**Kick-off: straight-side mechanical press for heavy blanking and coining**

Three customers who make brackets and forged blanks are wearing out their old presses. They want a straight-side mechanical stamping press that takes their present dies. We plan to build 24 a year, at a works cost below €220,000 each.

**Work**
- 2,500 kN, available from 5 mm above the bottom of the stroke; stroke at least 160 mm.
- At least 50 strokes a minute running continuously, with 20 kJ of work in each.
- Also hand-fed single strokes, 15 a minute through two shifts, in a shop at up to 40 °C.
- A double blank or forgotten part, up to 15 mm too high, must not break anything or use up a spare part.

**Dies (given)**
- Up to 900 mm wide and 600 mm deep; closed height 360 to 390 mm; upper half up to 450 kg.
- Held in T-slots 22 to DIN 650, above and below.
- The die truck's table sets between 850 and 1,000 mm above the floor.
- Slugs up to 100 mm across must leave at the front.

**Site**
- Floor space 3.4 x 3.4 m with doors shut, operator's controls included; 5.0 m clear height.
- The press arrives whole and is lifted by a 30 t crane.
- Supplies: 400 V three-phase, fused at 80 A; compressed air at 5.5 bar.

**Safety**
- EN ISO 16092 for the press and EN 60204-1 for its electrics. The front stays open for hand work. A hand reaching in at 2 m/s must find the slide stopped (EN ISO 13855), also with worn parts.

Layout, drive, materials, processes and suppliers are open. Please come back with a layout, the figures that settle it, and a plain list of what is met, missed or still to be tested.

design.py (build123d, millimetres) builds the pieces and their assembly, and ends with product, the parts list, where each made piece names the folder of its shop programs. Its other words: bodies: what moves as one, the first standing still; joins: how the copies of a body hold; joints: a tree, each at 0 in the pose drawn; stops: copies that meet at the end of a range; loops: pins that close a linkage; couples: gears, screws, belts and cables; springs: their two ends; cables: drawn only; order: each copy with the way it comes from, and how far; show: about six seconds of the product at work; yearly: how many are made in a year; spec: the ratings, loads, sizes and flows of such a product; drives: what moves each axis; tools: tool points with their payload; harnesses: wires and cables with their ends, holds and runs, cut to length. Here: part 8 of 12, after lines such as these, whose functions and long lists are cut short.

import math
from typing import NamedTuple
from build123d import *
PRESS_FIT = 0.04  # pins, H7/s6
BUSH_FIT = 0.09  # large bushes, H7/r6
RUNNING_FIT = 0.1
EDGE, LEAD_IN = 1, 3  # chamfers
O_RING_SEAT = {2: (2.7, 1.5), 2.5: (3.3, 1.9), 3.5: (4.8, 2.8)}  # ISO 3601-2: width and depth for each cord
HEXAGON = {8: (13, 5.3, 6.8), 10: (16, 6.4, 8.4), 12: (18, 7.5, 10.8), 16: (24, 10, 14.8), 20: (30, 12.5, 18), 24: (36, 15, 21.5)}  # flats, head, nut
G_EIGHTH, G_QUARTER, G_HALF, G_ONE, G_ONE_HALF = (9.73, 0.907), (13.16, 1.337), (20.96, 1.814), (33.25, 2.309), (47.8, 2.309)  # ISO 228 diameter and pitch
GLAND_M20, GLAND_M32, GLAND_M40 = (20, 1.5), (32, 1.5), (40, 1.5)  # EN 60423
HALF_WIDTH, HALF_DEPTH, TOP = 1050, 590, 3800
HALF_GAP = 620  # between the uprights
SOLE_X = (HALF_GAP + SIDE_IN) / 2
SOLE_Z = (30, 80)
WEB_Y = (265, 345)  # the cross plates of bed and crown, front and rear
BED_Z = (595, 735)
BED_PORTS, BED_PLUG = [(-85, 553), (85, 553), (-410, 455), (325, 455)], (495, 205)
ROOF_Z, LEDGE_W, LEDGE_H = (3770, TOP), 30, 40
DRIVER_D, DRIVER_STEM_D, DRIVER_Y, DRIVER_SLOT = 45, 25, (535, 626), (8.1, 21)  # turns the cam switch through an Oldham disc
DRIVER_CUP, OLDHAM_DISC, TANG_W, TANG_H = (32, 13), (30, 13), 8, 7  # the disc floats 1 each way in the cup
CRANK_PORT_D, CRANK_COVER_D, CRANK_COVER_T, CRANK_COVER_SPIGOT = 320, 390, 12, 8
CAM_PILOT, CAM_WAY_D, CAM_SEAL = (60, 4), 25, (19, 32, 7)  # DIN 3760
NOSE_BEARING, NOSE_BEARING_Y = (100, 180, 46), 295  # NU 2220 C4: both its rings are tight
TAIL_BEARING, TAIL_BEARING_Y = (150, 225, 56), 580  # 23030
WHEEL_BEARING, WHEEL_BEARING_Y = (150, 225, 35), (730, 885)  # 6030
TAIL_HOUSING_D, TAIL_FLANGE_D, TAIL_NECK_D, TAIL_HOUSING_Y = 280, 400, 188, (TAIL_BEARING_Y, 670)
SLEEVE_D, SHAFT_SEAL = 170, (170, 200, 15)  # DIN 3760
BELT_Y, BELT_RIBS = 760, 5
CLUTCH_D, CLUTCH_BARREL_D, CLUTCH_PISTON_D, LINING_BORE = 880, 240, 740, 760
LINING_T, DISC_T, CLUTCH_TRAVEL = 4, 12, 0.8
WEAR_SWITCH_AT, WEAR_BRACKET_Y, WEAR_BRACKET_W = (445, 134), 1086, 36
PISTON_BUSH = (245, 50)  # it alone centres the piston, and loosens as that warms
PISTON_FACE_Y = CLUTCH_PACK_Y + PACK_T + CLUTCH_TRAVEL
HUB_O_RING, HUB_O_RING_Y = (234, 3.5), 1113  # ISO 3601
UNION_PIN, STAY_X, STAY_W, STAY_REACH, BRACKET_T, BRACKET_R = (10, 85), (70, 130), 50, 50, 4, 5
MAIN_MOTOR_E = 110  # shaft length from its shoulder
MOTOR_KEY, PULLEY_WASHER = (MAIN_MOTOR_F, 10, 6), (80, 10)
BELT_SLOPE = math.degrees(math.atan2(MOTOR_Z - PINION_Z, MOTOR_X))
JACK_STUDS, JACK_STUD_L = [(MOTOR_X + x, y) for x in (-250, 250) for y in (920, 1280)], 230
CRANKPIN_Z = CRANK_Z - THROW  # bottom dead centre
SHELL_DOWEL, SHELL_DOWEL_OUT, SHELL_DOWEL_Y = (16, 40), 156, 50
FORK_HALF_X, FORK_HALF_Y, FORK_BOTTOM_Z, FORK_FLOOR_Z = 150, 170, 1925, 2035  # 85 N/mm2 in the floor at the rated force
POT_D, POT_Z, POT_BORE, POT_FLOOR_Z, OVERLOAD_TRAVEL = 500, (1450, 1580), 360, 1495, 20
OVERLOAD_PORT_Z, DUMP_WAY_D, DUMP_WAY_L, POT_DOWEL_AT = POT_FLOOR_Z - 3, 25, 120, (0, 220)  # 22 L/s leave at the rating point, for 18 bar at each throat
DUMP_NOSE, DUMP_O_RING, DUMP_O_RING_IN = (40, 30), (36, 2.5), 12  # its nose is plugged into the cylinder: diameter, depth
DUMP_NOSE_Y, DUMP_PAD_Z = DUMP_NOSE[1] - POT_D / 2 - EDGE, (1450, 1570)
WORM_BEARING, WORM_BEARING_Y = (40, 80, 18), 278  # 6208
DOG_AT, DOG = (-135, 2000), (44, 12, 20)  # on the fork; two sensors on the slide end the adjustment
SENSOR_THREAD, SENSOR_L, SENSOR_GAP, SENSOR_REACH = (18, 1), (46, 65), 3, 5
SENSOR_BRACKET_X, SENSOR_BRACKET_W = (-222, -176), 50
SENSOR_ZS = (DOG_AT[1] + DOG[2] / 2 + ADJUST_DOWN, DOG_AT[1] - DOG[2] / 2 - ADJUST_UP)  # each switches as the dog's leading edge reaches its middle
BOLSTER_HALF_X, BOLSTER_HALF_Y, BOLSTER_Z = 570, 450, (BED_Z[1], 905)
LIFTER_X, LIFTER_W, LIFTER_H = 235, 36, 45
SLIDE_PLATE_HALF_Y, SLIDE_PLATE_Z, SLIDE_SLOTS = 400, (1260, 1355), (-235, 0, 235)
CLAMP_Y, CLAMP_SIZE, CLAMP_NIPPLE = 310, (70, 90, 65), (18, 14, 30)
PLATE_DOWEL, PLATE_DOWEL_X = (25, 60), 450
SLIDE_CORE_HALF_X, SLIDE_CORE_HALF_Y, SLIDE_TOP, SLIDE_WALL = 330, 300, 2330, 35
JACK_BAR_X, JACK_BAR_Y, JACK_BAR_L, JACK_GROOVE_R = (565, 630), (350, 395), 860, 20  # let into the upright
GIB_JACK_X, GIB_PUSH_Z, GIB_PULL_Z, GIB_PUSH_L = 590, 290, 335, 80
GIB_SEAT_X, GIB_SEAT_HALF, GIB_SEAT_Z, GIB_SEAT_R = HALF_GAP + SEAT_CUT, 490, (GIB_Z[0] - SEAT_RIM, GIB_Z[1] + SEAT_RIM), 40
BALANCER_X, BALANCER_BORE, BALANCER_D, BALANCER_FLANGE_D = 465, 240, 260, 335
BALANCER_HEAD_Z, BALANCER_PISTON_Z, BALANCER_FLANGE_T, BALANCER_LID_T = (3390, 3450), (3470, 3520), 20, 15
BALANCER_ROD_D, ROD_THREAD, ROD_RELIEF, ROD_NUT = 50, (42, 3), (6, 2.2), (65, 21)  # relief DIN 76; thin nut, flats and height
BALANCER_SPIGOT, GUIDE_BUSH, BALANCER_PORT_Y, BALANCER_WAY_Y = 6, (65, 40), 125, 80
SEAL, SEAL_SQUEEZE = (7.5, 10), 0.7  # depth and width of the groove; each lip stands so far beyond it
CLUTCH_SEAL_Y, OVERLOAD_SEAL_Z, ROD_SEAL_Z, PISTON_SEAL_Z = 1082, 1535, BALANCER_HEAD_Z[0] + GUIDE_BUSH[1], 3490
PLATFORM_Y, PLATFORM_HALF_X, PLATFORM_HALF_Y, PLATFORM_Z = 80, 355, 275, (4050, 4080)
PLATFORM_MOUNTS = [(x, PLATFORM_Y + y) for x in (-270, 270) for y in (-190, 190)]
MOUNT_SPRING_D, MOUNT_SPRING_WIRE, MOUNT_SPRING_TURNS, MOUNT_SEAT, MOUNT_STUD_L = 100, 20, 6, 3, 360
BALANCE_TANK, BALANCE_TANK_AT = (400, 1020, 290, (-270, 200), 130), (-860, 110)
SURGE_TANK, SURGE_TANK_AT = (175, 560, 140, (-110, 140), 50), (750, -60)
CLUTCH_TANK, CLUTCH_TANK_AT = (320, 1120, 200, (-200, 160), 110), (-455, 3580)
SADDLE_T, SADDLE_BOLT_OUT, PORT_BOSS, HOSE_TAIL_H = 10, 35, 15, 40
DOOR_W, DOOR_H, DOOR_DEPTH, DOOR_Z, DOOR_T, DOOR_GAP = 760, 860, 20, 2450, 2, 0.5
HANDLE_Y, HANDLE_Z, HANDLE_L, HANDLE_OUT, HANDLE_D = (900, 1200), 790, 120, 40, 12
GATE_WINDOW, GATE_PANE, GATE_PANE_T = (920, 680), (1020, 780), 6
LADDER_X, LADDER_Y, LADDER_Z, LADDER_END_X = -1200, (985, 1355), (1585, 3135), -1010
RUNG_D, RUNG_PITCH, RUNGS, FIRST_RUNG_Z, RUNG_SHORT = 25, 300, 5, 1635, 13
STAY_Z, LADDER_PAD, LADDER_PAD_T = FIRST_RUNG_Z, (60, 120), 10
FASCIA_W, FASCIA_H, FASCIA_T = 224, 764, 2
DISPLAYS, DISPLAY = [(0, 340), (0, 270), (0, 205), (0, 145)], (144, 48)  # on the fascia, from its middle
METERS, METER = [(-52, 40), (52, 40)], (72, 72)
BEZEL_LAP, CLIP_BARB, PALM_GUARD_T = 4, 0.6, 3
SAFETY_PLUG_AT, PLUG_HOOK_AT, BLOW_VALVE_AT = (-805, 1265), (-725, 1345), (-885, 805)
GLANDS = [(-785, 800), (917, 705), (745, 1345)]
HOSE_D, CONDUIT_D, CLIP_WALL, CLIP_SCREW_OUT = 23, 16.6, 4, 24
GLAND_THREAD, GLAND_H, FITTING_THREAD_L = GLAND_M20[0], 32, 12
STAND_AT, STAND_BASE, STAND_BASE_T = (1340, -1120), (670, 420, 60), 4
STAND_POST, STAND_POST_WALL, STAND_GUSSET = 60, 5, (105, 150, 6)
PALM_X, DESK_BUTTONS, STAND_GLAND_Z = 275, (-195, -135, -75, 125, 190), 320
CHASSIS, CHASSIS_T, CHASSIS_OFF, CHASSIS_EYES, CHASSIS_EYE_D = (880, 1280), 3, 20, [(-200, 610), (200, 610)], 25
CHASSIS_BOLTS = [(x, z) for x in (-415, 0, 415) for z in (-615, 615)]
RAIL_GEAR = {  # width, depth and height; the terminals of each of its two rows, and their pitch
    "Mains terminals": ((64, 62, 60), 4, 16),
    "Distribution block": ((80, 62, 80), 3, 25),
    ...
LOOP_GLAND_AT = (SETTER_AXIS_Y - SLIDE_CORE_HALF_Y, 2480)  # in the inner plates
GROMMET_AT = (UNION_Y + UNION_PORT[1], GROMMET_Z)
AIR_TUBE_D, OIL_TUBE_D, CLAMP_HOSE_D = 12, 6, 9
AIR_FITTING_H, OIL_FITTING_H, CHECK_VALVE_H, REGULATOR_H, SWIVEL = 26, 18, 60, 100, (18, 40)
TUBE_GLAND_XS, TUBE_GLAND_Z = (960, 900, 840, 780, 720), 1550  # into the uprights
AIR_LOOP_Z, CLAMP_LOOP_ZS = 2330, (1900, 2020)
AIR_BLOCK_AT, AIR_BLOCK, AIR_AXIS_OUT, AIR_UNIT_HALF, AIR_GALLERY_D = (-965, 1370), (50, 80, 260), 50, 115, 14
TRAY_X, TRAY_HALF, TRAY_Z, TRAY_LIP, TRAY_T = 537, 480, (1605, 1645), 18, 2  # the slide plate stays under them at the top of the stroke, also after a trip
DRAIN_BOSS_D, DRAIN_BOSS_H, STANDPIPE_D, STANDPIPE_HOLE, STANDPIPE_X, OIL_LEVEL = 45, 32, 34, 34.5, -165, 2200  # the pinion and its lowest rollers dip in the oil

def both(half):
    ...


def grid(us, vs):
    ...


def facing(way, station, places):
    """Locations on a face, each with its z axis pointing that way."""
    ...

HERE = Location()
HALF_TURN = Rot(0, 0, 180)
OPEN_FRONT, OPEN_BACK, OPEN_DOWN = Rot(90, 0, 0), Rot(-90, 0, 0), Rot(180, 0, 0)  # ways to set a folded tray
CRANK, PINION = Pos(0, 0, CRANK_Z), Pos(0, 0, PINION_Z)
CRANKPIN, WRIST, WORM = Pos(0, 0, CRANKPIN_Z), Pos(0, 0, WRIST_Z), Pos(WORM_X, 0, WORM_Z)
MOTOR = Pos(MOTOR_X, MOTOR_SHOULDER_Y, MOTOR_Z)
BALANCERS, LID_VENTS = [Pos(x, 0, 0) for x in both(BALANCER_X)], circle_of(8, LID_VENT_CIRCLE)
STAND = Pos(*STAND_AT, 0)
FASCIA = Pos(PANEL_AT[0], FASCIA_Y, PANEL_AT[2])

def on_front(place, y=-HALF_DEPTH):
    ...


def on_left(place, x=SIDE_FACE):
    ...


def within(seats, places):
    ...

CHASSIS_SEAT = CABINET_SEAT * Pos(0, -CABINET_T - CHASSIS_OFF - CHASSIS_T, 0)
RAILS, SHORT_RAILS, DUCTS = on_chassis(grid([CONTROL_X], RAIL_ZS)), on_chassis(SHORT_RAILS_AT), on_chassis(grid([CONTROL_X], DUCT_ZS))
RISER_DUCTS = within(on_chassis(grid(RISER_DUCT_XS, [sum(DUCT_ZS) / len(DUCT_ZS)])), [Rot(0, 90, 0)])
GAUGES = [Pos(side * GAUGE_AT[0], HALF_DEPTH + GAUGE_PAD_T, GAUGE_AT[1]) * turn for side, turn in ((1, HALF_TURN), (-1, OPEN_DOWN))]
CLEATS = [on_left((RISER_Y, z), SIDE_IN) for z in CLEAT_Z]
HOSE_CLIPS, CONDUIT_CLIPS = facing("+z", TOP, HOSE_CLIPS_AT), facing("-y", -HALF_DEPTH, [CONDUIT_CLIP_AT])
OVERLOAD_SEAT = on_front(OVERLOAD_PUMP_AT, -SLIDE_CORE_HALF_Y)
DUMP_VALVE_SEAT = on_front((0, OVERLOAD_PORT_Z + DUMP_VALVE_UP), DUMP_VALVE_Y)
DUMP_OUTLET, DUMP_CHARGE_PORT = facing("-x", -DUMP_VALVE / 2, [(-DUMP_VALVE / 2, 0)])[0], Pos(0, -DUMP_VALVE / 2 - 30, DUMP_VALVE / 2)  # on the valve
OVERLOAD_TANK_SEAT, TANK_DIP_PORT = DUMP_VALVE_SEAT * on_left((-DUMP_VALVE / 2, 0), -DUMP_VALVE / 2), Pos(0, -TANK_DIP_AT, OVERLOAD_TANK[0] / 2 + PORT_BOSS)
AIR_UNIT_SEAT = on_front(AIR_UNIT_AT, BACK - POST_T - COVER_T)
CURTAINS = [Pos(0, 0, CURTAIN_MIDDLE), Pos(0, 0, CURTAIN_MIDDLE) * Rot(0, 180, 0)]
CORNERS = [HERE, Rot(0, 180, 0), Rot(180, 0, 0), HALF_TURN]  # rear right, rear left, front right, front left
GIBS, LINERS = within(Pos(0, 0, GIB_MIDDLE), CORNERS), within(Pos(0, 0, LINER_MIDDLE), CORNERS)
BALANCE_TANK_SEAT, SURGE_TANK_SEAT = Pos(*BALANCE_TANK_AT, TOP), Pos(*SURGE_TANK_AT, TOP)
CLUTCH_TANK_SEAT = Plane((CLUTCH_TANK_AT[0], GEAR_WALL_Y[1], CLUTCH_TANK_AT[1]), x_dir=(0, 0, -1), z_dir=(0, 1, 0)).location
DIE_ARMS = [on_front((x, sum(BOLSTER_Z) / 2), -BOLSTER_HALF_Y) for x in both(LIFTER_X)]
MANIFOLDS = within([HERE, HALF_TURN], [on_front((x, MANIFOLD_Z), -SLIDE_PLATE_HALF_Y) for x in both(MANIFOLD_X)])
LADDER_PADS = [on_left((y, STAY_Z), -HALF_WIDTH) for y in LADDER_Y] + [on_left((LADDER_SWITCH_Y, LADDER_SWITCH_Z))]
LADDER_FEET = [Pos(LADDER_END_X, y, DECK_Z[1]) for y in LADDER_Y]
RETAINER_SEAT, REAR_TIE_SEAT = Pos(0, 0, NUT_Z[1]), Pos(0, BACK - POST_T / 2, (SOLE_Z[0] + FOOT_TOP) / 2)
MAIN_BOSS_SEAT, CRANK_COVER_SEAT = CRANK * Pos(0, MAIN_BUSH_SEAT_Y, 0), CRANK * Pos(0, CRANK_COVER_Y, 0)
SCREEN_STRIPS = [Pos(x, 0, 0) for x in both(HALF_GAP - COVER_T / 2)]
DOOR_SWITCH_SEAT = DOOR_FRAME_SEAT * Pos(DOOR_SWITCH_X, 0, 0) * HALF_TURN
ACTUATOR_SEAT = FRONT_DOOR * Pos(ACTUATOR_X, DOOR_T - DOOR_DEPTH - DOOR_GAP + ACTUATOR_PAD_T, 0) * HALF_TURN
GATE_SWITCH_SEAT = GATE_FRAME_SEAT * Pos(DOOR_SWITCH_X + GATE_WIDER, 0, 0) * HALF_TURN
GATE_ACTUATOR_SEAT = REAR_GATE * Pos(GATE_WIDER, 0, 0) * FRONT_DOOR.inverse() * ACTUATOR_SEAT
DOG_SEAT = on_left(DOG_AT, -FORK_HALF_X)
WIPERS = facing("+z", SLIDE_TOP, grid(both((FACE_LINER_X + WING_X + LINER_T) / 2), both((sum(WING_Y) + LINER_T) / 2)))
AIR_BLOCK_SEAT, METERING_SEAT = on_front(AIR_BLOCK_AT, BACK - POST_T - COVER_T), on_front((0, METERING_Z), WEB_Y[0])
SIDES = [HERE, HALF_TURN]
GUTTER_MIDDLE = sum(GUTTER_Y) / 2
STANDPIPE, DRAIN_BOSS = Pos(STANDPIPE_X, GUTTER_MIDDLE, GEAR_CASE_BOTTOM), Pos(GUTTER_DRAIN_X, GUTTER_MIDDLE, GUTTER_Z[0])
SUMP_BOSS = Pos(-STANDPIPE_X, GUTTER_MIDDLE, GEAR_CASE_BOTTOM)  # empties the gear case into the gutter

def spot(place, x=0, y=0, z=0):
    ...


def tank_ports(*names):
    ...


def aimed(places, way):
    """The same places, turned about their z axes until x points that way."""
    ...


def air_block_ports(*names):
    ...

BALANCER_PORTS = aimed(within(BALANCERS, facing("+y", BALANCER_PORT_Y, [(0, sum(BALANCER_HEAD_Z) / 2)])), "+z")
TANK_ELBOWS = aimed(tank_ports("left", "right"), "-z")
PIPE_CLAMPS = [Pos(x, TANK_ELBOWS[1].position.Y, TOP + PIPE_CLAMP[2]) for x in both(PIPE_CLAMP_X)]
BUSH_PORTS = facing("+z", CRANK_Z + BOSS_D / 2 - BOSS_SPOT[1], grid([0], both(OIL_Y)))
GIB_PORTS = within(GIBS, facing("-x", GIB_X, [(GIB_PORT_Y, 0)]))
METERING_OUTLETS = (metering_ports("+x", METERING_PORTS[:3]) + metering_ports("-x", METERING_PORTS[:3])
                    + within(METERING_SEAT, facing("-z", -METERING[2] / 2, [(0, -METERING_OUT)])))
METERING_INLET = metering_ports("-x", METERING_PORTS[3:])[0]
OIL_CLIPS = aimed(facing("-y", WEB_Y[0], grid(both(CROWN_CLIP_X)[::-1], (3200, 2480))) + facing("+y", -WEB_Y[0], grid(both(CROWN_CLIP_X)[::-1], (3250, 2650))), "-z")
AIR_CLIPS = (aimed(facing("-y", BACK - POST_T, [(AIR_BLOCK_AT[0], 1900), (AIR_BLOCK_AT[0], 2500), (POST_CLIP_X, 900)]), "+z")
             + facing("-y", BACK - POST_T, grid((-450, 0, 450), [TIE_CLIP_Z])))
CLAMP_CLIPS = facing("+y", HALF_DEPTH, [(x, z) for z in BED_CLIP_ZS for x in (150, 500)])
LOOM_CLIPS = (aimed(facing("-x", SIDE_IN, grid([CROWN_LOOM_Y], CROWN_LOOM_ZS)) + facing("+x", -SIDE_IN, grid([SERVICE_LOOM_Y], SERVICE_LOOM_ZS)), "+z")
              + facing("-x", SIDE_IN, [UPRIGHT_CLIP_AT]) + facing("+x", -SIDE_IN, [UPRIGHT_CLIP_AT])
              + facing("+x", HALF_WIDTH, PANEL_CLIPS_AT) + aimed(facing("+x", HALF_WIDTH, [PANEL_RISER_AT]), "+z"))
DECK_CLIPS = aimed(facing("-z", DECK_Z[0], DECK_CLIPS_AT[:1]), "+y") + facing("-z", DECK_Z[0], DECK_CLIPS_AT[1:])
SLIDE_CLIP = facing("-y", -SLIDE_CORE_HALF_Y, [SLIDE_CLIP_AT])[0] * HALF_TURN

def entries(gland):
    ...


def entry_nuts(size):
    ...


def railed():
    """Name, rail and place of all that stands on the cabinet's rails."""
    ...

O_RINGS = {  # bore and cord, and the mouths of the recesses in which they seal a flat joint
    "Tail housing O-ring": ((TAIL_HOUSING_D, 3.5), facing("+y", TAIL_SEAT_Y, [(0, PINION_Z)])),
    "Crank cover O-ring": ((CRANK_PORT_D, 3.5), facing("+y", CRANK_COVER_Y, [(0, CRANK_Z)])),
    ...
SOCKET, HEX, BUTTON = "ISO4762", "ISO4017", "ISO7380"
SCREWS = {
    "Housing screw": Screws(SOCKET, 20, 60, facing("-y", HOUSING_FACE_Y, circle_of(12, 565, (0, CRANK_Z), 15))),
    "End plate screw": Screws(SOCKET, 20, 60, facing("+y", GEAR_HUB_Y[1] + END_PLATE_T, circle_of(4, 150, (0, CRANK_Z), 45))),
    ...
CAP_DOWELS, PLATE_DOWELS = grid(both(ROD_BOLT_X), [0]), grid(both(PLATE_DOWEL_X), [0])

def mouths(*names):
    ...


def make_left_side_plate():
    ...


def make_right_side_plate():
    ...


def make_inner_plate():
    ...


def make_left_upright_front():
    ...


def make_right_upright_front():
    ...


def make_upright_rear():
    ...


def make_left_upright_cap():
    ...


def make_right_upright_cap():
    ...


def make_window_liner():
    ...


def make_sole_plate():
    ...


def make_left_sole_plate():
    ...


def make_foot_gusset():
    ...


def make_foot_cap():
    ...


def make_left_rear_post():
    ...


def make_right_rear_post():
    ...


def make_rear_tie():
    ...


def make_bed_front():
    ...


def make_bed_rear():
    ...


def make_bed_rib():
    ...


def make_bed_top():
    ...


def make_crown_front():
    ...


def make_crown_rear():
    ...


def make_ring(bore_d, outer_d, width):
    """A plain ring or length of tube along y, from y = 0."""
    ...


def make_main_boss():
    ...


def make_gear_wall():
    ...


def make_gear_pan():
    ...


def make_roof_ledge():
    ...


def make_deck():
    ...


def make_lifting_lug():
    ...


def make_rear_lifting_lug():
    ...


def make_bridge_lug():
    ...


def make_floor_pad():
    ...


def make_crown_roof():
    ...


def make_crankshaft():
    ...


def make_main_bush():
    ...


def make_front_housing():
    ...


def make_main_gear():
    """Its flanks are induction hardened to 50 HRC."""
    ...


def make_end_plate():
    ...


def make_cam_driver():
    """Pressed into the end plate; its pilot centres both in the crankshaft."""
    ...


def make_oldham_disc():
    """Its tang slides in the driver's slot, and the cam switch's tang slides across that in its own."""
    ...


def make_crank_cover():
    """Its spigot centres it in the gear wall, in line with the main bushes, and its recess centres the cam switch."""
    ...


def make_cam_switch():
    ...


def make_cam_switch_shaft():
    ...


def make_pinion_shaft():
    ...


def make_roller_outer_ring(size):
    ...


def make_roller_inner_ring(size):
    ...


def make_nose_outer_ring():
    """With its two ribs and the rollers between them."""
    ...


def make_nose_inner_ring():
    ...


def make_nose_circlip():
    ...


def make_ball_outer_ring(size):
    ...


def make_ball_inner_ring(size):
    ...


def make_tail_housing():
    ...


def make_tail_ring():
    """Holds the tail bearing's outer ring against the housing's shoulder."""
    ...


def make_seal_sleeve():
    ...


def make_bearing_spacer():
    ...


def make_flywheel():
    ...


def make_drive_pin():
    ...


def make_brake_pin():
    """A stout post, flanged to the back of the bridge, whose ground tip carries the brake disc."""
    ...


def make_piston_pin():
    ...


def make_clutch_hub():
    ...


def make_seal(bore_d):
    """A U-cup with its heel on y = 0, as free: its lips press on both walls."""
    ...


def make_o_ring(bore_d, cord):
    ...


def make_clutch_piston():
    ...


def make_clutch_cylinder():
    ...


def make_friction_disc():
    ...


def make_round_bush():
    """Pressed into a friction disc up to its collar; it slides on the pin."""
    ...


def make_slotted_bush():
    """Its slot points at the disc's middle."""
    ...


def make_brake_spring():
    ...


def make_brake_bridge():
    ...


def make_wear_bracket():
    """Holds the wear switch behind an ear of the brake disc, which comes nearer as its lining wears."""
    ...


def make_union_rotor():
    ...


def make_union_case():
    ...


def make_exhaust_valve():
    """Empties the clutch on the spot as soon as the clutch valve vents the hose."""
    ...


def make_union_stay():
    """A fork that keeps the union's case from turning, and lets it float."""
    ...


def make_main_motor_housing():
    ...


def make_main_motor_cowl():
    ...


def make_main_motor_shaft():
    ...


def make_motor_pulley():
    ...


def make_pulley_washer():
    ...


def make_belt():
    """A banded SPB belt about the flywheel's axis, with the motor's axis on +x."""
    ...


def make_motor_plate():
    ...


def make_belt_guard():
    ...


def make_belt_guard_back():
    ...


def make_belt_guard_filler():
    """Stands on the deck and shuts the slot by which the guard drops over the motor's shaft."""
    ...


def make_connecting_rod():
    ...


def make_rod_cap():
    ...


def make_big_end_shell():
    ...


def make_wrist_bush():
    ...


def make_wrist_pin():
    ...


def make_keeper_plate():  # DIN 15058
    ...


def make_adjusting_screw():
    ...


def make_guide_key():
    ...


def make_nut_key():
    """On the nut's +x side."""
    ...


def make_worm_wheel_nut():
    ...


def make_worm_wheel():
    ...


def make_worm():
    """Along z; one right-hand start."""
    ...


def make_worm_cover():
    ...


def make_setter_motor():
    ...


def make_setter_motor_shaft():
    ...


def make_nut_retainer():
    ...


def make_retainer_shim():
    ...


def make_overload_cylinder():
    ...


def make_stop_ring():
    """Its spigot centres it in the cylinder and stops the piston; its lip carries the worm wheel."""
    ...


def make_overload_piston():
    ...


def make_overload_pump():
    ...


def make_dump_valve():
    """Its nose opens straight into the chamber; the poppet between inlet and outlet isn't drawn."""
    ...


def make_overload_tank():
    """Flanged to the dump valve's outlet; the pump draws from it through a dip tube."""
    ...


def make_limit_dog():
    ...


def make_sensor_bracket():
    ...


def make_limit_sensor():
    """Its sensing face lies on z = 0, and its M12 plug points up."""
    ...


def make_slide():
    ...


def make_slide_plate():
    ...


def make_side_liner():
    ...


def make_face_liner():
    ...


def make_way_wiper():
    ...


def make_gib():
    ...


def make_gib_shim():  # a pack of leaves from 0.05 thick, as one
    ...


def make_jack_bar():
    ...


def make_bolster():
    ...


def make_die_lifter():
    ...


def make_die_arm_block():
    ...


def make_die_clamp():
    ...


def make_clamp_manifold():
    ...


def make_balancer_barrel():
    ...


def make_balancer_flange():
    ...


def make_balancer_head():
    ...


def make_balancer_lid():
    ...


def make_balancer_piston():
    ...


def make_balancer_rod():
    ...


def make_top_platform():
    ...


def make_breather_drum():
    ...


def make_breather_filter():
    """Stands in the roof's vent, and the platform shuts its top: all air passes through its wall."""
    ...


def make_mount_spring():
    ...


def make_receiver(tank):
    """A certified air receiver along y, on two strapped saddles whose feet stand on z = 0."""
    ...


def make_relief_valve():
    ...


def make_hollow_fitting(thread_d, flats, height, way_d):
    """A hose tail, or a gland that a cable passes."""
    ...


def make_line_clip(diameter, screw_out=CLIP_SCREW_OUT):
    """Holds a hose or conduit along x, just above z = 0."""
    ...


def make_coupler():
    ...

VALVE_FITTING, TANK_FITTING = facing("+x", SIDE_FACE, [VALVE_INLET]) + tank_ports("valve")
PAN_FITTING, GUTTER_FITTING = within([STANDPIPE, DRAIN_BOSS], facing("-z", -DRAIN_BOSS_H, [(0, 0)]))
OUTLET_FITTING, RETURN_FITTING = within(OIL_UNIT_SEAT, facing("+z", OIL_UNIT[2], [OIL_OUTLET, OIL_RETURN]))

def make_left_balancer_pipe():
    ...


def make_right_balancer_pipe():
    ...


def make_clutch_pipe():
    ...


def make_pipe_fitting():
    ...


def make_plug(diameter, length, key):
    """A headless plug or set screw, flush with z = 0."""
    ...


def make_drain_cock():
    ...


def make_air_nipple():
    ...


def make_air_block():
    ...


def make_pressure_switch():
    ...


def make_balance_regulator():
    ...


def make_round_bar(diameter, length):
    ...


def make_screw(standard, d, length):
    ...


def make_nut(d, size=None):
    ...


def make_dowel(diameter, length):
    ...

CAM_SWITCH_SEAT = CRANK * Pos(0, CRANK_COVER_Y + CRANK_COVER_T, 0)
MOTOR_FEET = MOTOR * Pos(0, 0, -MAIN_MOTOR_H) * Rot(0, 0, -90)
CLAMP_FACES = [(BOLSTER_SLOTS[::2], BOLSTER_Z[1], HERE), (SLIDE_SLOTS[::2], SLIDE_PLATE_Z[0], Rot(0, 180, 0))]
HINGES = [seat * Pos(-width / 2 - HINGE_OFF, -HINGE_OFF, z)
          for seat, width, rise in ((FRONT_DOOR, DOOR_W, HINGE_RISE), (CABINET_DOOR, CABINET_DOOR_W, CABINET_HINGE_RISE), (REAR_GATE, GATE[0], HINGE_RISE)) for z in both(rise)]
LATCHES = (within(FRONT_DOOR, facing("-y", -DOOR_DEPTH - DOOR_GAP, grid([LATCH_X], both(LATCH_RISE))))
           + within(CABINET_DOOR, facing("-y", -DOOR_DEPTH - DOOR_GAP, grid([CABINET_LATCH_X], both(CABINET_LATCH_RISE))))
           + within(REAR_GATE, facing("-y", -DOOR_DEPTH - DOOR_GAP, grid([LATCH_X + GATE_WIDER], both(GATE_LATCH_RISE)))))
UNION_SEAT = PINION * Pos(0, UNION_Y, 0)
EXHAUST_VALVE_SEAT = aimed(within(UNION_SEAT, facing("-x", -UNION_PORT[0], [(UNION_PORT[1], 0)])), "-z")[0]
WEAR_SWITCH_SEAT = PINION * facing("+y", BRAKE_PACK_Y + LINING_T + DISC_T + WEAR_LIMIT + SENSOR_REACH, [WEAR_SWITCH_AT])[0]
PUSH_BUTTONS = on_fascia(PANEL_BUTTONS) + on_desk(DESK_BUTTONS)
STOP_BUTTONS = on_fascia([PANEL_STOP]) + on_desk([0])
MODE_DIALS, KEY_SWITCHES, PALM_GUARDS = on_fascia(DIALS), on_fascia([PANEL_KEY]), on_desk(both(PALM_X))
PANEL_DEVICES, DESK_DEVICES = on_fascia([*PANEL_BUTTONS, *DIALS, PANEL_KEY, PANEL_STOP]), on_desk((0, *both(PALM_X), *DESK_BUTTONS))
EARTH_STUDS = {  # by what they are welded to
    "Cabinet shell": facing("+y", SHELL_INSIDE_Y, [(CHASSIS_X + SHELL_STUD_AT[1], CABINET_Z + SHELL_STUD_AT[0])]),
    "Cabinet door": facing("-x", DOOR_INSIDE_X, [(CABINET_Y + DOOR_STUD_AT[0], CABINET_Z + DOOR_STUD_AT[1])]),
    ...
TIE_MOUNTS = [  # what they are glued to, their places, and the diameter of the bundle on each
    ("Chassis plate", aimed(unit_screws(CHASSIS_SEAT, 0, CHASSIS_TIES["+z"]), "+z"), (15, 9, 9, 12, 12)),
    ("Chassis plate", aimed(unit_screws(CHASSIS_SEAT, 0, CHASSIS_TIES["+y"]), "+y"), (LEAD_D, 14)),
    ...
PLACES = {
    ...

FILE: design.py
    "Overload hose tail": [DUMP_VALVE_SEAT * DUMP_CHARGE_PORT],
    **{name: within(places, [Pos(0, 0, -O_RING_SEAT[cord][1] / 2)]) for name, ((_, cord), places) in O_RINGS.items()},
    "Side liner": LINERS,
    "Face liner": LINERS,
    "Gib": GIBS,
    "Die lifter": [Pos(x, 0, BOLSTER_Z[1]) for x in both(LIFTER_X)],
    "Die arm block": DIE_ARMS,
    "Die clamp": [Pos(x, 0, z) * turn * Pos(0, -CLAMP_Y, 0) * flip for turn in (HERE, HALF_TURN) for slots, z, flip in CLAMP_FACES for x in slots],
    "Clamp manifold": MANIFOLDS,
    "Clamp coupler": mouths("Bolster gallery"),
    "Balancer barrel": BALANCERS,
    "Balancer flange": BALANCERS,
    "Balancer head": BALANCERS,
    "Balancer lid": BALANCERS,
    "Balancer piston": BALANCERS,
    "Balancer rod": BALANCERS,
    "Balancer piston seal": within(BALANCERS, [Pos(0, 0, PISTON_SEAL_Z + SEAL[1]) * OPEN_BACK]),
    "Balancer rod seal": within(BALANCERS, [Pos(0, 0, ROD_SEAL_Z) * OPEN_FRONT]),
    "Mount spring": facing("+z", TOP - MOUNT_SEAT, PLATFORM_MOUNTS),
    "Mount stud": facing("+z", ROOF_Z[0] + MOUNT_STUD_L, PLATFORM_MOUNTS),
    "Mount nut": [place for k in (0, 1) for place in facing("+z", PLATFORM_Z[1] + k * HEXAGON[24][2], PLATFORM_MOUNTS)],
    "Relief valve": tank_ports("relief"),
    "Hose tail": tank_ports("hose"),
    "Hose clip": HOSE_CLIPS,
    "Air way plug": within(mouths("Clutch air way"), [Pos(0, 0, -1)]),
    "Oilway plug": (mouths("Crank oilway", "Worm bath drain", "Slide cross way", "Bolster cross way", "Lifter cross way", "Slide branch", "Second cross way")
                    + within(mouths("Second link"), [Pos(0, 0, -EDGE)])),
    "Cap dowel": facing("+z", CRANKPIN_Z - SHELL_DOWEL[1] / 2, CAP_DOWELS),
    "Plate dowel": [place for z, places in ((SLIDE_PLATE_Z[1], PLATE_DOWELS), (BOLSTER_Z[0], PLATE_DOWELS), (POT_Z[0], [POT_DOWEL_AT]))
                    for place in facing("+z", z - PLATE_DOWEL[1] / 2, places)],
    "Nut key": SIDES,
    "Gib shim": GIBS,
    "Jack bar": GIBS,
    "Gib lock nut": within(GIBS, facing("+y", JACK_BAR_Y[1], grid([GIB_JACK_X], both(GIB_PUSH_Z)))),
    "Gib plug": mouths("Gib way"),

    "Way wiper": WIPERS,
    "Limit sensor": facing("-x", -FORK_HALF_X - DOG[1] - SENSOR_GAP, grid([DOG_AT[0]], SENSOR_ZS)),
    "Sensor nut": (facing("-x", SENSOR_BRACKET_X[1] - BRACKET_T, grid([DOG_AT[0]], SENSOR_ZS)) + facing("+x", SENSOR_BRACKET_X[1], grid([DOG_AT[0]], SENSOR_ZS))
                   + within(PINION, facing("-y", WEAR_BRACKET_Y, [WEAR_SWITCH_AT]) + facing("+y", WEAR_BRACKET_Y + BRACKET_T, [WEAR_SWITCH_AT]))),
    "Guide bush": within(BALANCERS, [Pos(0, 0, BALANCER_HEAD_Z[0]) * OPEN_FRONT]),
    "Piston nut": within(BALANCERS, [Pos(0, 0, BALANCER_PISTON_Z[1])]),
    "Pipe fitting": [VALVE_FITTING, TANK_FITTING, PAN_FITTING, GUTTER_FITTING, RETURN_FITTING],
    "Pipe elbow": BALANCER_PORTS + TANK_ELBOWS,
    "Pipe clamp": [seat * turn for turn in (OPEN_DOWN, HERE) for seat in PIPE_CLAMPS],
    "Drain cock": tank_ports("drain"),
    "Air inlet": within(AIR_UNIT_SEAT, facing("+x", AIR_UNIT_HALF, [(-AIR_AXIS_OUT, 0)])),
    "Air nipple": mouths("Air block inlet"),
    "Check valve": mouths("Air gallery"),
    "Air pressure switch": air_block_ports("switch"),
    "Balance regulator": air_block_ports("balancers"),
    "Air fitting": air_block_ports("ejector", "clamp pump", "overload pump") + tank_ports("feed") + facing("+y", -HALF_DEPTH, [BLOW_VALVE_AT]),
    "Feed fitting": [OUTLET_FITTING, METERING_INLET],
    "Metering fitting": METERING_OUTLETS,
    "Oil fitting": GIB_PORTS + BUSH_PORTS + mouths("Nozzle port")[:1] + [OVERLOAD_TANK_SEAT * TANK_DIP_PORT],
    "Oil nozzle": aimed(mouths("Nozzle port")[1:], "-z"),
    "Tube gland": (facing("+y", HALF_DEPTH, [(-x, TUBE_GLAND_Z) for x in TUBE_GLAND_XS[:4]])
                   + facing("+x", -GIB_SEAT_X, [(LOOP_GLAND_AT[0], AIR_LOOP_Z)]) + facing("+x", -HALF_GAP, [spot(METERING_INLET)[1:]])
                   + mouths("Deck gland port")),
    "Hose gland": [place for x, z in zip((TUBE_GLAND_XS[3], TUBE_GLAND_XS[2]), CLAMP_LOOP_ZS)
                   for place in facing("+y", HALF_DEPTH, [(x, TUBE_GLAND_Z)]) + facing("-x", GIB_SEAT_X, [(-LOOP_GLAND_AT[0], z)])],
    "Clamp hose tail": mouths("Bolster feed", "Lifter feed"),
    "Clamp swivel": aimed(mouths("Slide feed", "Second feed"), "+z"),
    "Oil clip": OIL_CLIPS,
    "Air clip": AIR_CLIPS,
    "Clamp clip": CLAMP_CLIPS,
    "Oil spout": SIDES,
    "Drain boss": [DRAIN_BOSS, SUMP_BOSS],
    "Drain plug": [on_front(BED_PLUG, -WEB_Y[1]) * OPEN_FRONT, SUMP_BOSS * Pos(0, 0, -DRAIN_BOSS_H) * OPEN_DOWN],
    "Gib tray": SIDES,
    "Tray end": [Pos(x, -TRAY_HALF - TRAY_T / 2, TRAY_Z[0] + TRAY_LIP / 2) for x in both((TRAY_X + HALF_GAP) / 2)[::-1]],
    "Gutter end": within(Pos(0, GUTTER_MIDDLE, 0), SIDES),
    "Hinge pin half": HINGES,
    "Hinge socket half": HINGES,
    "Latch housing": LATCHES,
    "Latch insert": LATCHES,
    "Latch cam": LATCHES,
    "Latch nut": within(LATCHES, [Pos(0, 0, -DOOR_T)]),
    "Actuator pad": [ACTUATOR_SEAT, GATE_ACTUATOR_SEAT],
    "Door actuator": [ACTUATOR_SEAT, GATE_ACTUATOR_SEAT],
    "Door switch": [DOOR_SWITCH_SEAT, GATE_SWITCH_SEAT],
    "Gate pane nut": within(SCREWS["Gate pane screw"].places, [Pos(0, 0, -DOOR_T - GATE_PANE_T) * OPEN_DOWN]),
    "Hatch handle": [on_left((y, HANDLE_Z)) for y in HANDLE_Y],
    "Screen strip": SCREEN_STRIPS,
    "Grommet": within(SCREEN_STRIPS[0], facing("+x", 0, [GROMMET_AT])),
    "Cable grommet": within(SCREEN_STRIPS[1], facing("+x", 0, [GROMMET_AT])),
    "Ladder rung": facing("-y", LADDER_Y[0] + RUNG_SHORT, [(LADDER_X, FIRST_RUNG_Z + k * RUNG_PITCH) for k in range(RUNGS)]),
    "Ladder stay": facing("+x", -HALF_WIDTH - LADDER_PAD_T, grid(LADDER_Y, [STAY_Z])),
    "Wall pad": LADDER_PADS,
    "Ladder foot": LADDER_FEET,
    "Curtain guard": CURTAINS,
    "Light curtain": CURTAINS,
    "Panel display": [FASCIA * Pos(x, 0, z) for x, z in DISPLAYS],
    "Panel meter": [FASCIA * Pos(x, 0, z) for x, z in METERS],
    "Push button": PUSH_BUTTONS,
    "Mode dial": MODE_DIALS,
    "Key switch": KEY_SWITCHES,
    "Emergency stop": STOP_BUTTONS,
    "Palm button": within(PALM_GUARDS, [Pos(0, 0, PALM_GUARD_T)]),
    "Palm guard": PALM_GUARDS,
    "Device nut": within(PANEL_DEVICES + DESK_DEVICES, [Pos(0, 0, -FASCIA_T)]),
    "Cable gland": facing("-y", -HALF_DEPTH, GLANDS),
    "Stand gland": within(STAND, facing("+x", STAND_POST / 2, [(0, STAND_GLAND_Z)])),
    "Conduit clip": CONDUIT_CLIPS,
    "Stand gusset": within([STAND, STAND * HALF_TURN], [Pos(STAND_POST / 2, 0, STAND_BASE[2])]),
    "Motor cable gland": entries("Motor cable gland"),
    "Setter cable gland": entries("Setter cable gland") + facing("-x", GIB_SEAT_X, [LOOP_GLAND_AT]),
    "Control cable gland": entries("Control cable gland") + facing("+x", -GIB_SEAT_X, [LOOP_GLAND_AT]) + facing("+y", HALF_DEPTH, [(TUBE_GLAND_XS[4], TUBE_GLAND_Z)]),
    "Lead gland": entries("Lead gland"),
    "Sensor gland": entries("Sensor gland") + mouths("Loop gland port")[:2],
    "Loom gland": entries("Loom gland"),
    "Junction gland": entries("Junction gland"),
    "Small gland nut": entry_nuts(GLAND_M20),
    "Loom gland nut": entry_nuts(GLAND_M32),
    "Large gland nut": entry_nuts(GLAND_M40),
    "Gland plug": (facing("+y", HALF_DEPTH, grid((*TUBE_GLAND_XS[:2], -TUBE_GLAND_XS[4]), [TUBE_GLAND_Z]))
                   + mouths("Loop gland port")[3:5] + within(HALF_TURN, [mouths("Loop gland port")[k] for k in (1, 2, 5, 6)])),
    "Loom clip": LOOM_CLIPS,
    "Deck clip": DECK_CLIPS,
    "Slide clip": [SLIDE_CLIP],
    "Strain link": GAUGES,
    "Gauge pad": within(GAUGES, CORNERS[:2]),
    "Board post": mouths("Board post thread"),
    "Earth stud": [place for places in EARTH_STUDS.values() for place in places],
    "Tie mount": [place for _, places, _ in TIE_MOUNTS for place in places],
    "Rail plug": [Pos(LADDER_X, y, LADDER_Z[0]) for y in LADDER_Y],
    "Cable cleat": CLEATS,
    "Chassis spacer": [CHASSIS_SEAT * Pos(x, CHASSIS_T, z) for x, z in CHASSIS_BOLTS],
    "Mounting rail": RAILS,
    "Short rail": SHORT_RAILS,
    "Wiring duct": DUCTS,
    "Duct lid": DUCTS,
    "Riser duct": RISER_DUCTS,
    "Riser lid": RISER_DUCTS,
    **{name: [place for device, _, place in railed() if device == name] for name in RAIL_GEAR},
    **{name: screws.places for name, screws in SCREWS.items()},
}
SHARED_STOCK = {"Motor nut": "M16 nut", "Gib lock nut": "M16 nut", "Jack nut": "M24 nut", "Mount nut": "M24 nut", "Latch nut": "Ring nut", "Device nut": "Ring nut",
                "Shell dowel": "16x40 dowel", "Cap dowel": "16x40 dowel", "Clamp hose tail": "Hydraulic hose tail", "Overload hose tail": "Hydraulic hose tail",
                "Tube gland": "M20 gland for 12 mm", "Setter cable gland": "M20 gland for 12 mm", "Hose gland": "M20 gland for 9 mm", "Lead gland": "M20 gland for 9 mm"}


def stock_item(name):
    """The piece that a set of screws, nuts, dowels or fittings is made up of: sets of the same size share one, which goes by that size."""
    if name not in SCREWS:
        return SHARED_STOCK.get(name, name)
    standard, d, length, _ = SCREWS[name]
    shared = sum(other[:3] == (standard, d, length) for other in SCREWS.values()) > 1
    return f"M{d}x{length} " + {HEX: "hexagon bolt", SOCKET: "socket screw", BUTTON: "button screw"}[standard] if shared else name


STOCK_SETS = {item: [name for name in SCREWS | SHARED_STOCK if stock_item(name) == item] for item in map(stock_item, SCREWS | SHARED_STOCK)}
PLACES |= {item: [place for name in sets for place in PLACES[name]] for item, sets in STOCK_SETS.items()}


def copies(name, piece=None):
    """The copies of a piece at their places; a screw needs only its name."""
    piece = piece or make_screw(*SCREWS[STOCK_SETS[name][0]][:3])
    return [place * piece for place in PLACES[name]]


if __name__ == "__main__":
    assembly = Compound(children=[
        # Frame
        HERE * make_left_side_plate(),  # Left side plate-1
        HERE * make_right_side_plate(),  # Right side plate-1
        *copies("Inner plate", make_inner_plate()),  # Inner plate
        HERE * make_left_upright_front(),  # Left upright front-1
        HERE * make_right_upright_front(),  # Right upright front-1
        *copies("Upright rear", make_upright_rear()),  # Upright rear
        HERE * make_left_upright_cap(),  # Left upright cap-1
        HERE * make_right_upright_cap(),  # Right upright cap-1
        *copies("Window liner", make_window_liner()),  # Window liner
        Pos(SOLE_X, 0, 0) * make_sole_plate(),  # Sole plate-1
        Pos(-SOLE_X, 0, 0) * make_left_sole_plate(),  # Left sole plate-1
        *copies("Foot gusset", make_foot_gusset()),  # Foot gusset
        *copies("Foot cap", make_foot_cap()),  # Foot cap
        HERE * make_left_rear_post(),  # Left rear post-1
        HERE * make_right_rear_post(),  # Right rear post-1
        REAR_TIE_SEAT * make_rear_tie(),  # Rear tie-1
        HERE * make_bed_front(),  # Bed front-1
        Pos(0, sum(WEB_Y) / 2, (SOLE_Z[0] + BED_Z[0]) / 2) * make_bed_rear(),  # Bed rear-1
        *copies("Bed rib", make_bed_rib()),  # Bed rib
        HERE * make_bed_top(),  # Bed top-1
        HERE * make_crown_front(),  # Crown front-1
        HERE * make_crown_rear(),  # Crown rear-1
        MAIN_BOSS_SEAT * make_main_boss(),  # Main boss-1
        HERE * make_gear_wall(),  # Gear wall-1
        HERE * make_gear_pan(),  # Gear pan-1
        *copies("Roof ledge", make_roof_ledge()),  # Roof ledge
        HERE * make_deck(),  # Deck-1
        *copies("Lifting lug", make_lifting_lug()),  # Lifting lug
        *copies("Rear lifting lug", make_rear_lifting_lug()),  # Rear lifting lug
        *copies("Bridge lug", make_bridge_lug()),  # Bridge lug
        *copies("Floor pad", make_floor_pad()),  # Floor pad
        HERE * make_crown_roof(),  # Crown roof-1
        # Crankshaft and main gear
        CRANK * make_crankshaft(),  # Crankshaft-1
        *copies("Main bush", make_main_bush()),  # Main bush
        CRANK * make_front_housing(),  # Front housing-1
        CRANK * make_main_gear(),  # Main gear-1
        CRANK * make_end_plate(),  # End plate-1
        CRANK * make_cam_driver(),  # Cam driver-1
        CRANK_COVER_SEAT * make_crank_cover(),  # Crank cover-1
        *copies("Crank cover O-ring", make_o_ring(*O_RINGS["Crank cover O-ring"][0])),  # Crank cover O-ring
        CRANK_COVER_SEAT * Pos(0, EDGE - CRANK_COVER_SPIGOT, 0) * make_ring(*CAM_SEAL),  # Cam shaft seal-1
        CRANK * Pos(0, DRIVER_Y[1] - DRIVER_CUP[1], 0) * make_oldham_disc(),  # Oldham disc-1
        CAM_SWITCH_SEAT * make_cam_switch(),  # Cam switch-1
        CAM_SWITCH_SEAT * make_cam_switch_shaft(),  # Cam switch shaft-1
        # Pinion shaft, flywheel, clutch and brake
        PINION * make_pinion_shaft(),  # Pinion shaft-1
        PINION * Pos(0, NOSE_BEARING_Y, 0) * OPEN_BACK * make_nose_outer_ring(),  # Nose bearing outer-1
        PINION * Pos(0, NOSE_BEARING_Y, 0) * OPEN_BACK * make_nose_inner_ring(),  # Nose bearing inner-1
        PINION * Pos(0, NOSE_BEARING_Y, 0) * OPEN_BACK * make_nose_circlip(),  # Nose circlip-1
        PINION * Pos(0, TAIL_BEARING_Y, 0) * OPEN_BACK * make_roller_outer_ring(TAIL_BEARING),  # Tail bearing outer-1
        PINION * Pos(0, TAIL_BEARING_Y, 0) * OPEN_BACK * make_roller_inner_ring(TAIL_BEARING),  # Tail bearing inner-1
        PINION * make_tail_housing(),  # Tail housing-1
        PINION * Pos(0, TAIL_HOUSING_Y[1] - SHAFT_SEAL[2], 0) * make_ring(*SHAFT_SEAL),  # Shaft seal-1
        PINION * Pos(0, TAIL_BEARING_Y + TAIL_BEARING[2], 0) * make_seal_sleeve(),  # Seal sleeve-1
        PINION * make_tail_ring(),  # Tail ring-1
        *copies("Tail housing O-ring", make_o_ring(*O_RINGS["Tail housing O-ring"][0])),  # Tail housing O-ring
        *copies("Sleeve O-ring", make_o_ring(*O_RINGS["Sleeve O-ring"][0])),  # Sleeve O-ring
        *copies("Flywheel bearing outer", make_ball_outer_ring(WHEEL_BEARING)),  # Flywheel bearing outer
        *copies("Flywheel bearing inner", make_ball_inner_ring(WHEEL_BEARING)),  # Flywheel bearing inner
        PINION * Pos(0, WHEEL_BEARING_Y[0] + WHEEL_BEARING[2], 0) * make_bearing_spacer(),  # Bearing spacer-1
        PINION * make_flywheel(),  # Flywheel-1
        *copies("Drive pin", make_drive_pin()),  # Drive pin
        PINION * make_clutch_hub(),  # Clutch hub-1
        *copies("Piston pin", make_piston_pin()),  # Piston pin
        *copies("Friction disc", make_friction_disc()),  # Friction disc
        *copies("Round bush", make_round_bush()),  # Round bush
        *copies("Slotted bush", make_slotted_bush()),  # Slotted bush
        *copies("Friction lining", make_ring(LINING_BORE, CLUTCH_D, LINING_T)),  # Friction lining
        *copies("Brake spring", make_brake_spring()),  # Brake spring
        PINION * make_clutch_piston(),  # Clutch piston-1
        PINION * Pos(0, PISTON_FACE_Y, 0) * make_ring(CLUTCH_BARREL_D, PISTON_BUSH[0] + BUSH_FIT, PISTON_BUSH[1]),  # Piston bush-1
        PINION * Pos(0, CLUTCH_SEAL_Y, 0) * make_seal(CLUTCH_PISTON_D - 2 * SEAL[0]),  # Clutch outer seal-1
        PINION * Pos(0, CLUTCH_SEAL_Y, 0) * make_seal(CLUTCH_BARREL_D),  # Clutch inner seal-1
        PINION * make_clutch_cylinder(),  # Clutch cylinder-1
        PINION * Pos(0, HUB_O_RING_Y, 0) * OPEN_BACK * make_o_ring(*HUB_O_RING),  # Hub O-ring-1
        *copies("Air way plug", make_plug(G_HALF[0], 10, 10)),  # Air way plug
        PINION * make_brake_bridge(),  # Brake bridge-1
        *copies("Brake pin", make_brake_pin()),  # Brake pin
        UNION_SEAT * make_union_rotor(),  # Union rotor-1
        UNION_SEAT * make_union_case(),  # Union case-1
        PINION * make_union_stay(),  # Union stay-1
        EXHAUST_VALVE_SEAT * make_exhaust_valve(),  # Quick exhaust valve-1
        PINION * make_wear_bracket(),  # Wear bracket-1
        WEAR_SWITCH_SEAT * make_limit_sensor(),  # Wear switch-1
        *copies("Clutch hose tail", make_hollow_fitting(G_ONE[0], 41, HOSE_TAIL_H, 20)),  # Clutch hose tail
        # Main motor and belt
        MOTOR_FEET * make_main_motor_housing(),  # Main motor-1
        MOTOR_FEET * make_main_motor_cowl(),  # Main motor cowl-1
        MOTOR_FEET * make_main_motor_shaft(),  # Main motor shaft-1
        MOTOR * make_motor_pulley(),  # Motor pulley-1
        MOTOR * Pos(0, -MAIN_MOTOR_E - PULLEY_WASHER[1], 0) * make_pulley_washer(),  # Pulley washer-1
        PINION * Pos(0, BELT_Y, 0) * Rot(0, -BELT_SLOPE, 0) * make_belt(),  # Drive belt-1
        HERE * make_motor_plate(),  # Motor plate-1
        *copies("M16 nut", make_nut(16)),  # M16 nut
        *copies("Jack stud", make_round_bar(24, JACK_STUD_L)),  # Jack stud
        *copies("M24 nut", make_nut(24)),  # M24 nut
        HERE * make_belt_guard(),  # Belt guard-1
        HERE * make_belt_guard_back(),  # Belt guard back-1
        HERE * make_belt_guard_filler(),  # Belt guard filler-1
        # Connection
        CRANKPIN * make_connecting_rod(),  # Connecting rod-1
        CRANKPIN * make_rod_cap(),  # Rod cap-1
        *copies("Big end shell", make_big_end_shell()),  # Big end shell
        *copies("16x40 dowel", make_dowel(*SHELL_DOWEL)),  # 16x40 dowel
        WRIST * make_wrist_bush(),  # Wrist bush-1
        WRIST * make_wrist_pin(),  # Wrist pin-1
        WRIST * make_keeper_plate(),  # Keeper plate-1
        HERE * make_adjusting_screw(),  # Adjusting screw-1
        RETAINER_SEAT * make_guide_key(),  # Guide key-1
        HERE * make_worm_wheel_nut(),  # Worm wheel nut-1
        *copies("Nut key", make_nut_key()),  # Nut key
        HERE * make_worm_wheel(),  # Worm wheel-1
        WORM * OPEN_BACK * make_worm(),  # Worm-1
        *copies("Worm bearing outer", make_ball_outer_ring(WORM_BEARING)),  # Worm bearing outer
        *copies("Worm bearing inner", make_ball_inner_ring(WORM_BEARING)),  # Worm bearing inner
        WORM * make_worm_cover(),  # Worm cover-1
        WORM * Pos(0, -SLIDE_CORE_HALF_Y, 0) * make_setter_motor(),  # Setter motor-1
        WORM * Pos(0, -SLIDE_CORE_HALF_Y, 0) * make_setter_motor_shaft(),  # Setter motor shaft-1
        RETAINER_SEAT * make_nut_retainer(),  # Nut retainer-1
        HERE * make_overload_cylinder(),  # Overload cylinder-1
        HERE * make_overload_piston(),  # Overload piston-1
        HERE * make_stop_ring(),  # Stop ring-1
        RETAINER_SEAT * make_retainer_shim(),  # Retainer shim-1
        DUMP_VALVE_SEAT * make_dump_valve(),  # Dump valve-1
        Pos(0, DUMP_NOSE_Y - DUMP_O_RING_IN, OVERLOAD_PORT_Z) * OPEN_BACK * make_o_ring(*DUMP_O_RING),  # Dump valve O-ring-1
        OVERLOAD_TANK_SEAT * make_overload_tank(),  # Overload tank-1
        *copies("Tank O-ring", make_o_ring(*O_RINGS["Tank O-ring"][0])),  # Tank O-ring
        *copies("Worm cover O-ring", make_o_ring(*O_RINGS["Worm cover O-ring"][0])),  # Worm cover O-ring
        *copies("Setter O-ring", make_o_ring(*O_RINGS["Setter O-ring"][0])),  # Setter O-ring
        Pos(0, 0, OVERLOAD_SEAL_Z + SEAL[1]) * OPEN_BACK * make_seal(POT_BORE - 2 * SEAL[0]),  # Overload seal-1
        OVERLOAD_SEAT * make_overload_pump(),  # Overload pump-1
        DOG_SEAT * make_limit_dog(),  # Limit dog-1
        HERE * make_sensor_bracket(),  # Sensor bracket-1
        *copies("Limit sensor", make_limit_sensor()),  # Limit sensor
        *copies("Sensor nut", make_nut(SENSOR_THREAD[0], (24, 4))),  # Sensor nut
        # Slide, gibs, bolster
        HERE * make_slide(),  # Slide-1
        HERE * make_slide_plate(),  # Slide plate-1
        *copies("Side liner", make_side_liner()),  # Side liner
        *copies("Face liner", make_face_liner()),  # Face liner
        *copies("Gib", make_gib()),  # Gib
        *copies("Gib shim", make_gib_shim()),  # Gib shim
        *copies("Jack bar", make_jack_bar()),  # Jack bar
        *copies("Gib plug", make_plug(6, 6, 3)),  # Gib plug
        *copies("Way wiper", make_way_wiper()),  # Way wiper

        *copies("Plate dowel", make_dowel(*PLATE_DOWEL)),  # Plate dowel
        HERE * make_bolster(),  # Bolster-1
        *copies("Die lifter", make_die_lifter()),  # Die lifter
        *copies("Die arm block", make_die_arm_block()),  # Die arm block
        *copies("Die clamp", make_die_clamp()),  # Die clamp
        *copies("Clamp manifold", make_clamp_manifold()),  # Clamp manifold
        *copies("Manifold O-ring", make_o_ring(*O_RINGS["Manifold O-ring"][0])),  # Manifold O-ring
        *copies("Clamp coupler", make_coupler()),  # Clamp coupler
        # Balancers
        *copies("Balancer barrel", make_balancer_barrel()),  # Balancer barrel
        *copies("Balancer flange", make_balancer_flange()),  # Balancer flange
        *copies("Balancer head", make_balancer_head()),  # Balancer head
        *copies("Balancer lid", make_balancer_lid()),  # Balancer lid
        *copies("Balancer piston", make_balancer_piston()),  # Balancer piston
        *copies("Balancer rod", make_balancer_rod()),  # Balancer rod
        *copies("Balancer piston seal", make_seal(BALANCER_BORE - 2 * SEAL[0])),  # Balancer piston seal
        *copies("Balancer rod seal", make_seal(BALANCER_ROD_D)),  # Balancer rod seal
        *copies("Guide bush", make_ring(BALANCER_ROD_D + RUNNING_FIT, GUIDE_BUSH[0] + 1.5 * PRESS_FIT, GUIDE_BUSH[1])),  # Guide bush
        *copies("Piston nut", make_nut(ROD_THREAD[0], ROD_NUT)),  # Piston nut
        # On top
        HERE * make_top_platform(),  # Top platform-1
        Pos(0, PLATFORM_Y, PLATFORM_Z[0]) * make_breather_drum(),  # Breather drum-1
        Pos(0, PLATFORM_Y, TOP) * make_breather_filter(),  # Breather filter-1
        *copies("Mount spring", make_mount_spring()),  # Mount spring
        *copies("Mount stud", make_round_bar(24, MOUNT_STUD_L)),  # Mount stud
        BALANCE_TANK_SEAT * make_receiver(BALANCE_TANK),  # Balance tank-1
        SURGE_TANK_SEAT * make_receiver(SURGE_TANK),  # Surge tank-1
        CLUTCH_TANK_SEAT * make_receiver(CLUTCH_TANK),  # Clutch tank-1
        *copies("Relief valve", make_relief_valve()),  # Relief valve
        *copies("Hose tail", make_hollow_fitting(G_HALF[0], 27, HOSE_TAIL_H, 9.5)),  # Hose tail
        *copies("Hose clip", make_line_clip(HOSE_D)),  # Hose clip
        # Air lines
        *copies("Air inlet", make_hollow_fitting(G_HALF[0], 24, HOSE_TAIL_H, 12)),  # Air inlet
        *copies("Air nipple", make_air_nipple()),  # Air nipple
        AIR_BLOCK_SEAT * make_air_block(),  # Air block-1
        *copies("Check valve", make_hollow_fitting(G_HALF[0], 27, CHECK_VALVE_H, 8)),  # Check valve
        *copies("Air pressure switch", make_pressure_switch()),  # Air pressure switch
        *copies("Balance regulator", make_balance_regulator()),  # Balance regulator
        *copies("Air fitting", make_hollow_fitting(G_QUARTER[0], 19, AIR_FITTING_H, 8)),  # Air fitting
        *copies("Air clip", make_line_clip(AIR_TUBE_D)),  # Air clip
        *copies("M20 gland for 12 mm", make_hollow_fitting(GLAND_THREAD, 24, GLAND_H, AIR_TUBE_D)),  # M20 gland for 12 mm
        *copies("Drain cock", make_drain_cock()),  # Drain cock
        HERE * make_clutch_pipe(),  # Clutch pipe-1
        HERE * make_left_balancer_pipe(),  # Left balancer pipe-1
        HERE * make_right_balancer_pipe(),  # Right balancer pipe-1
        *copies("Pipe fitting", make_pipe_fitting()),  # Pipe fitting
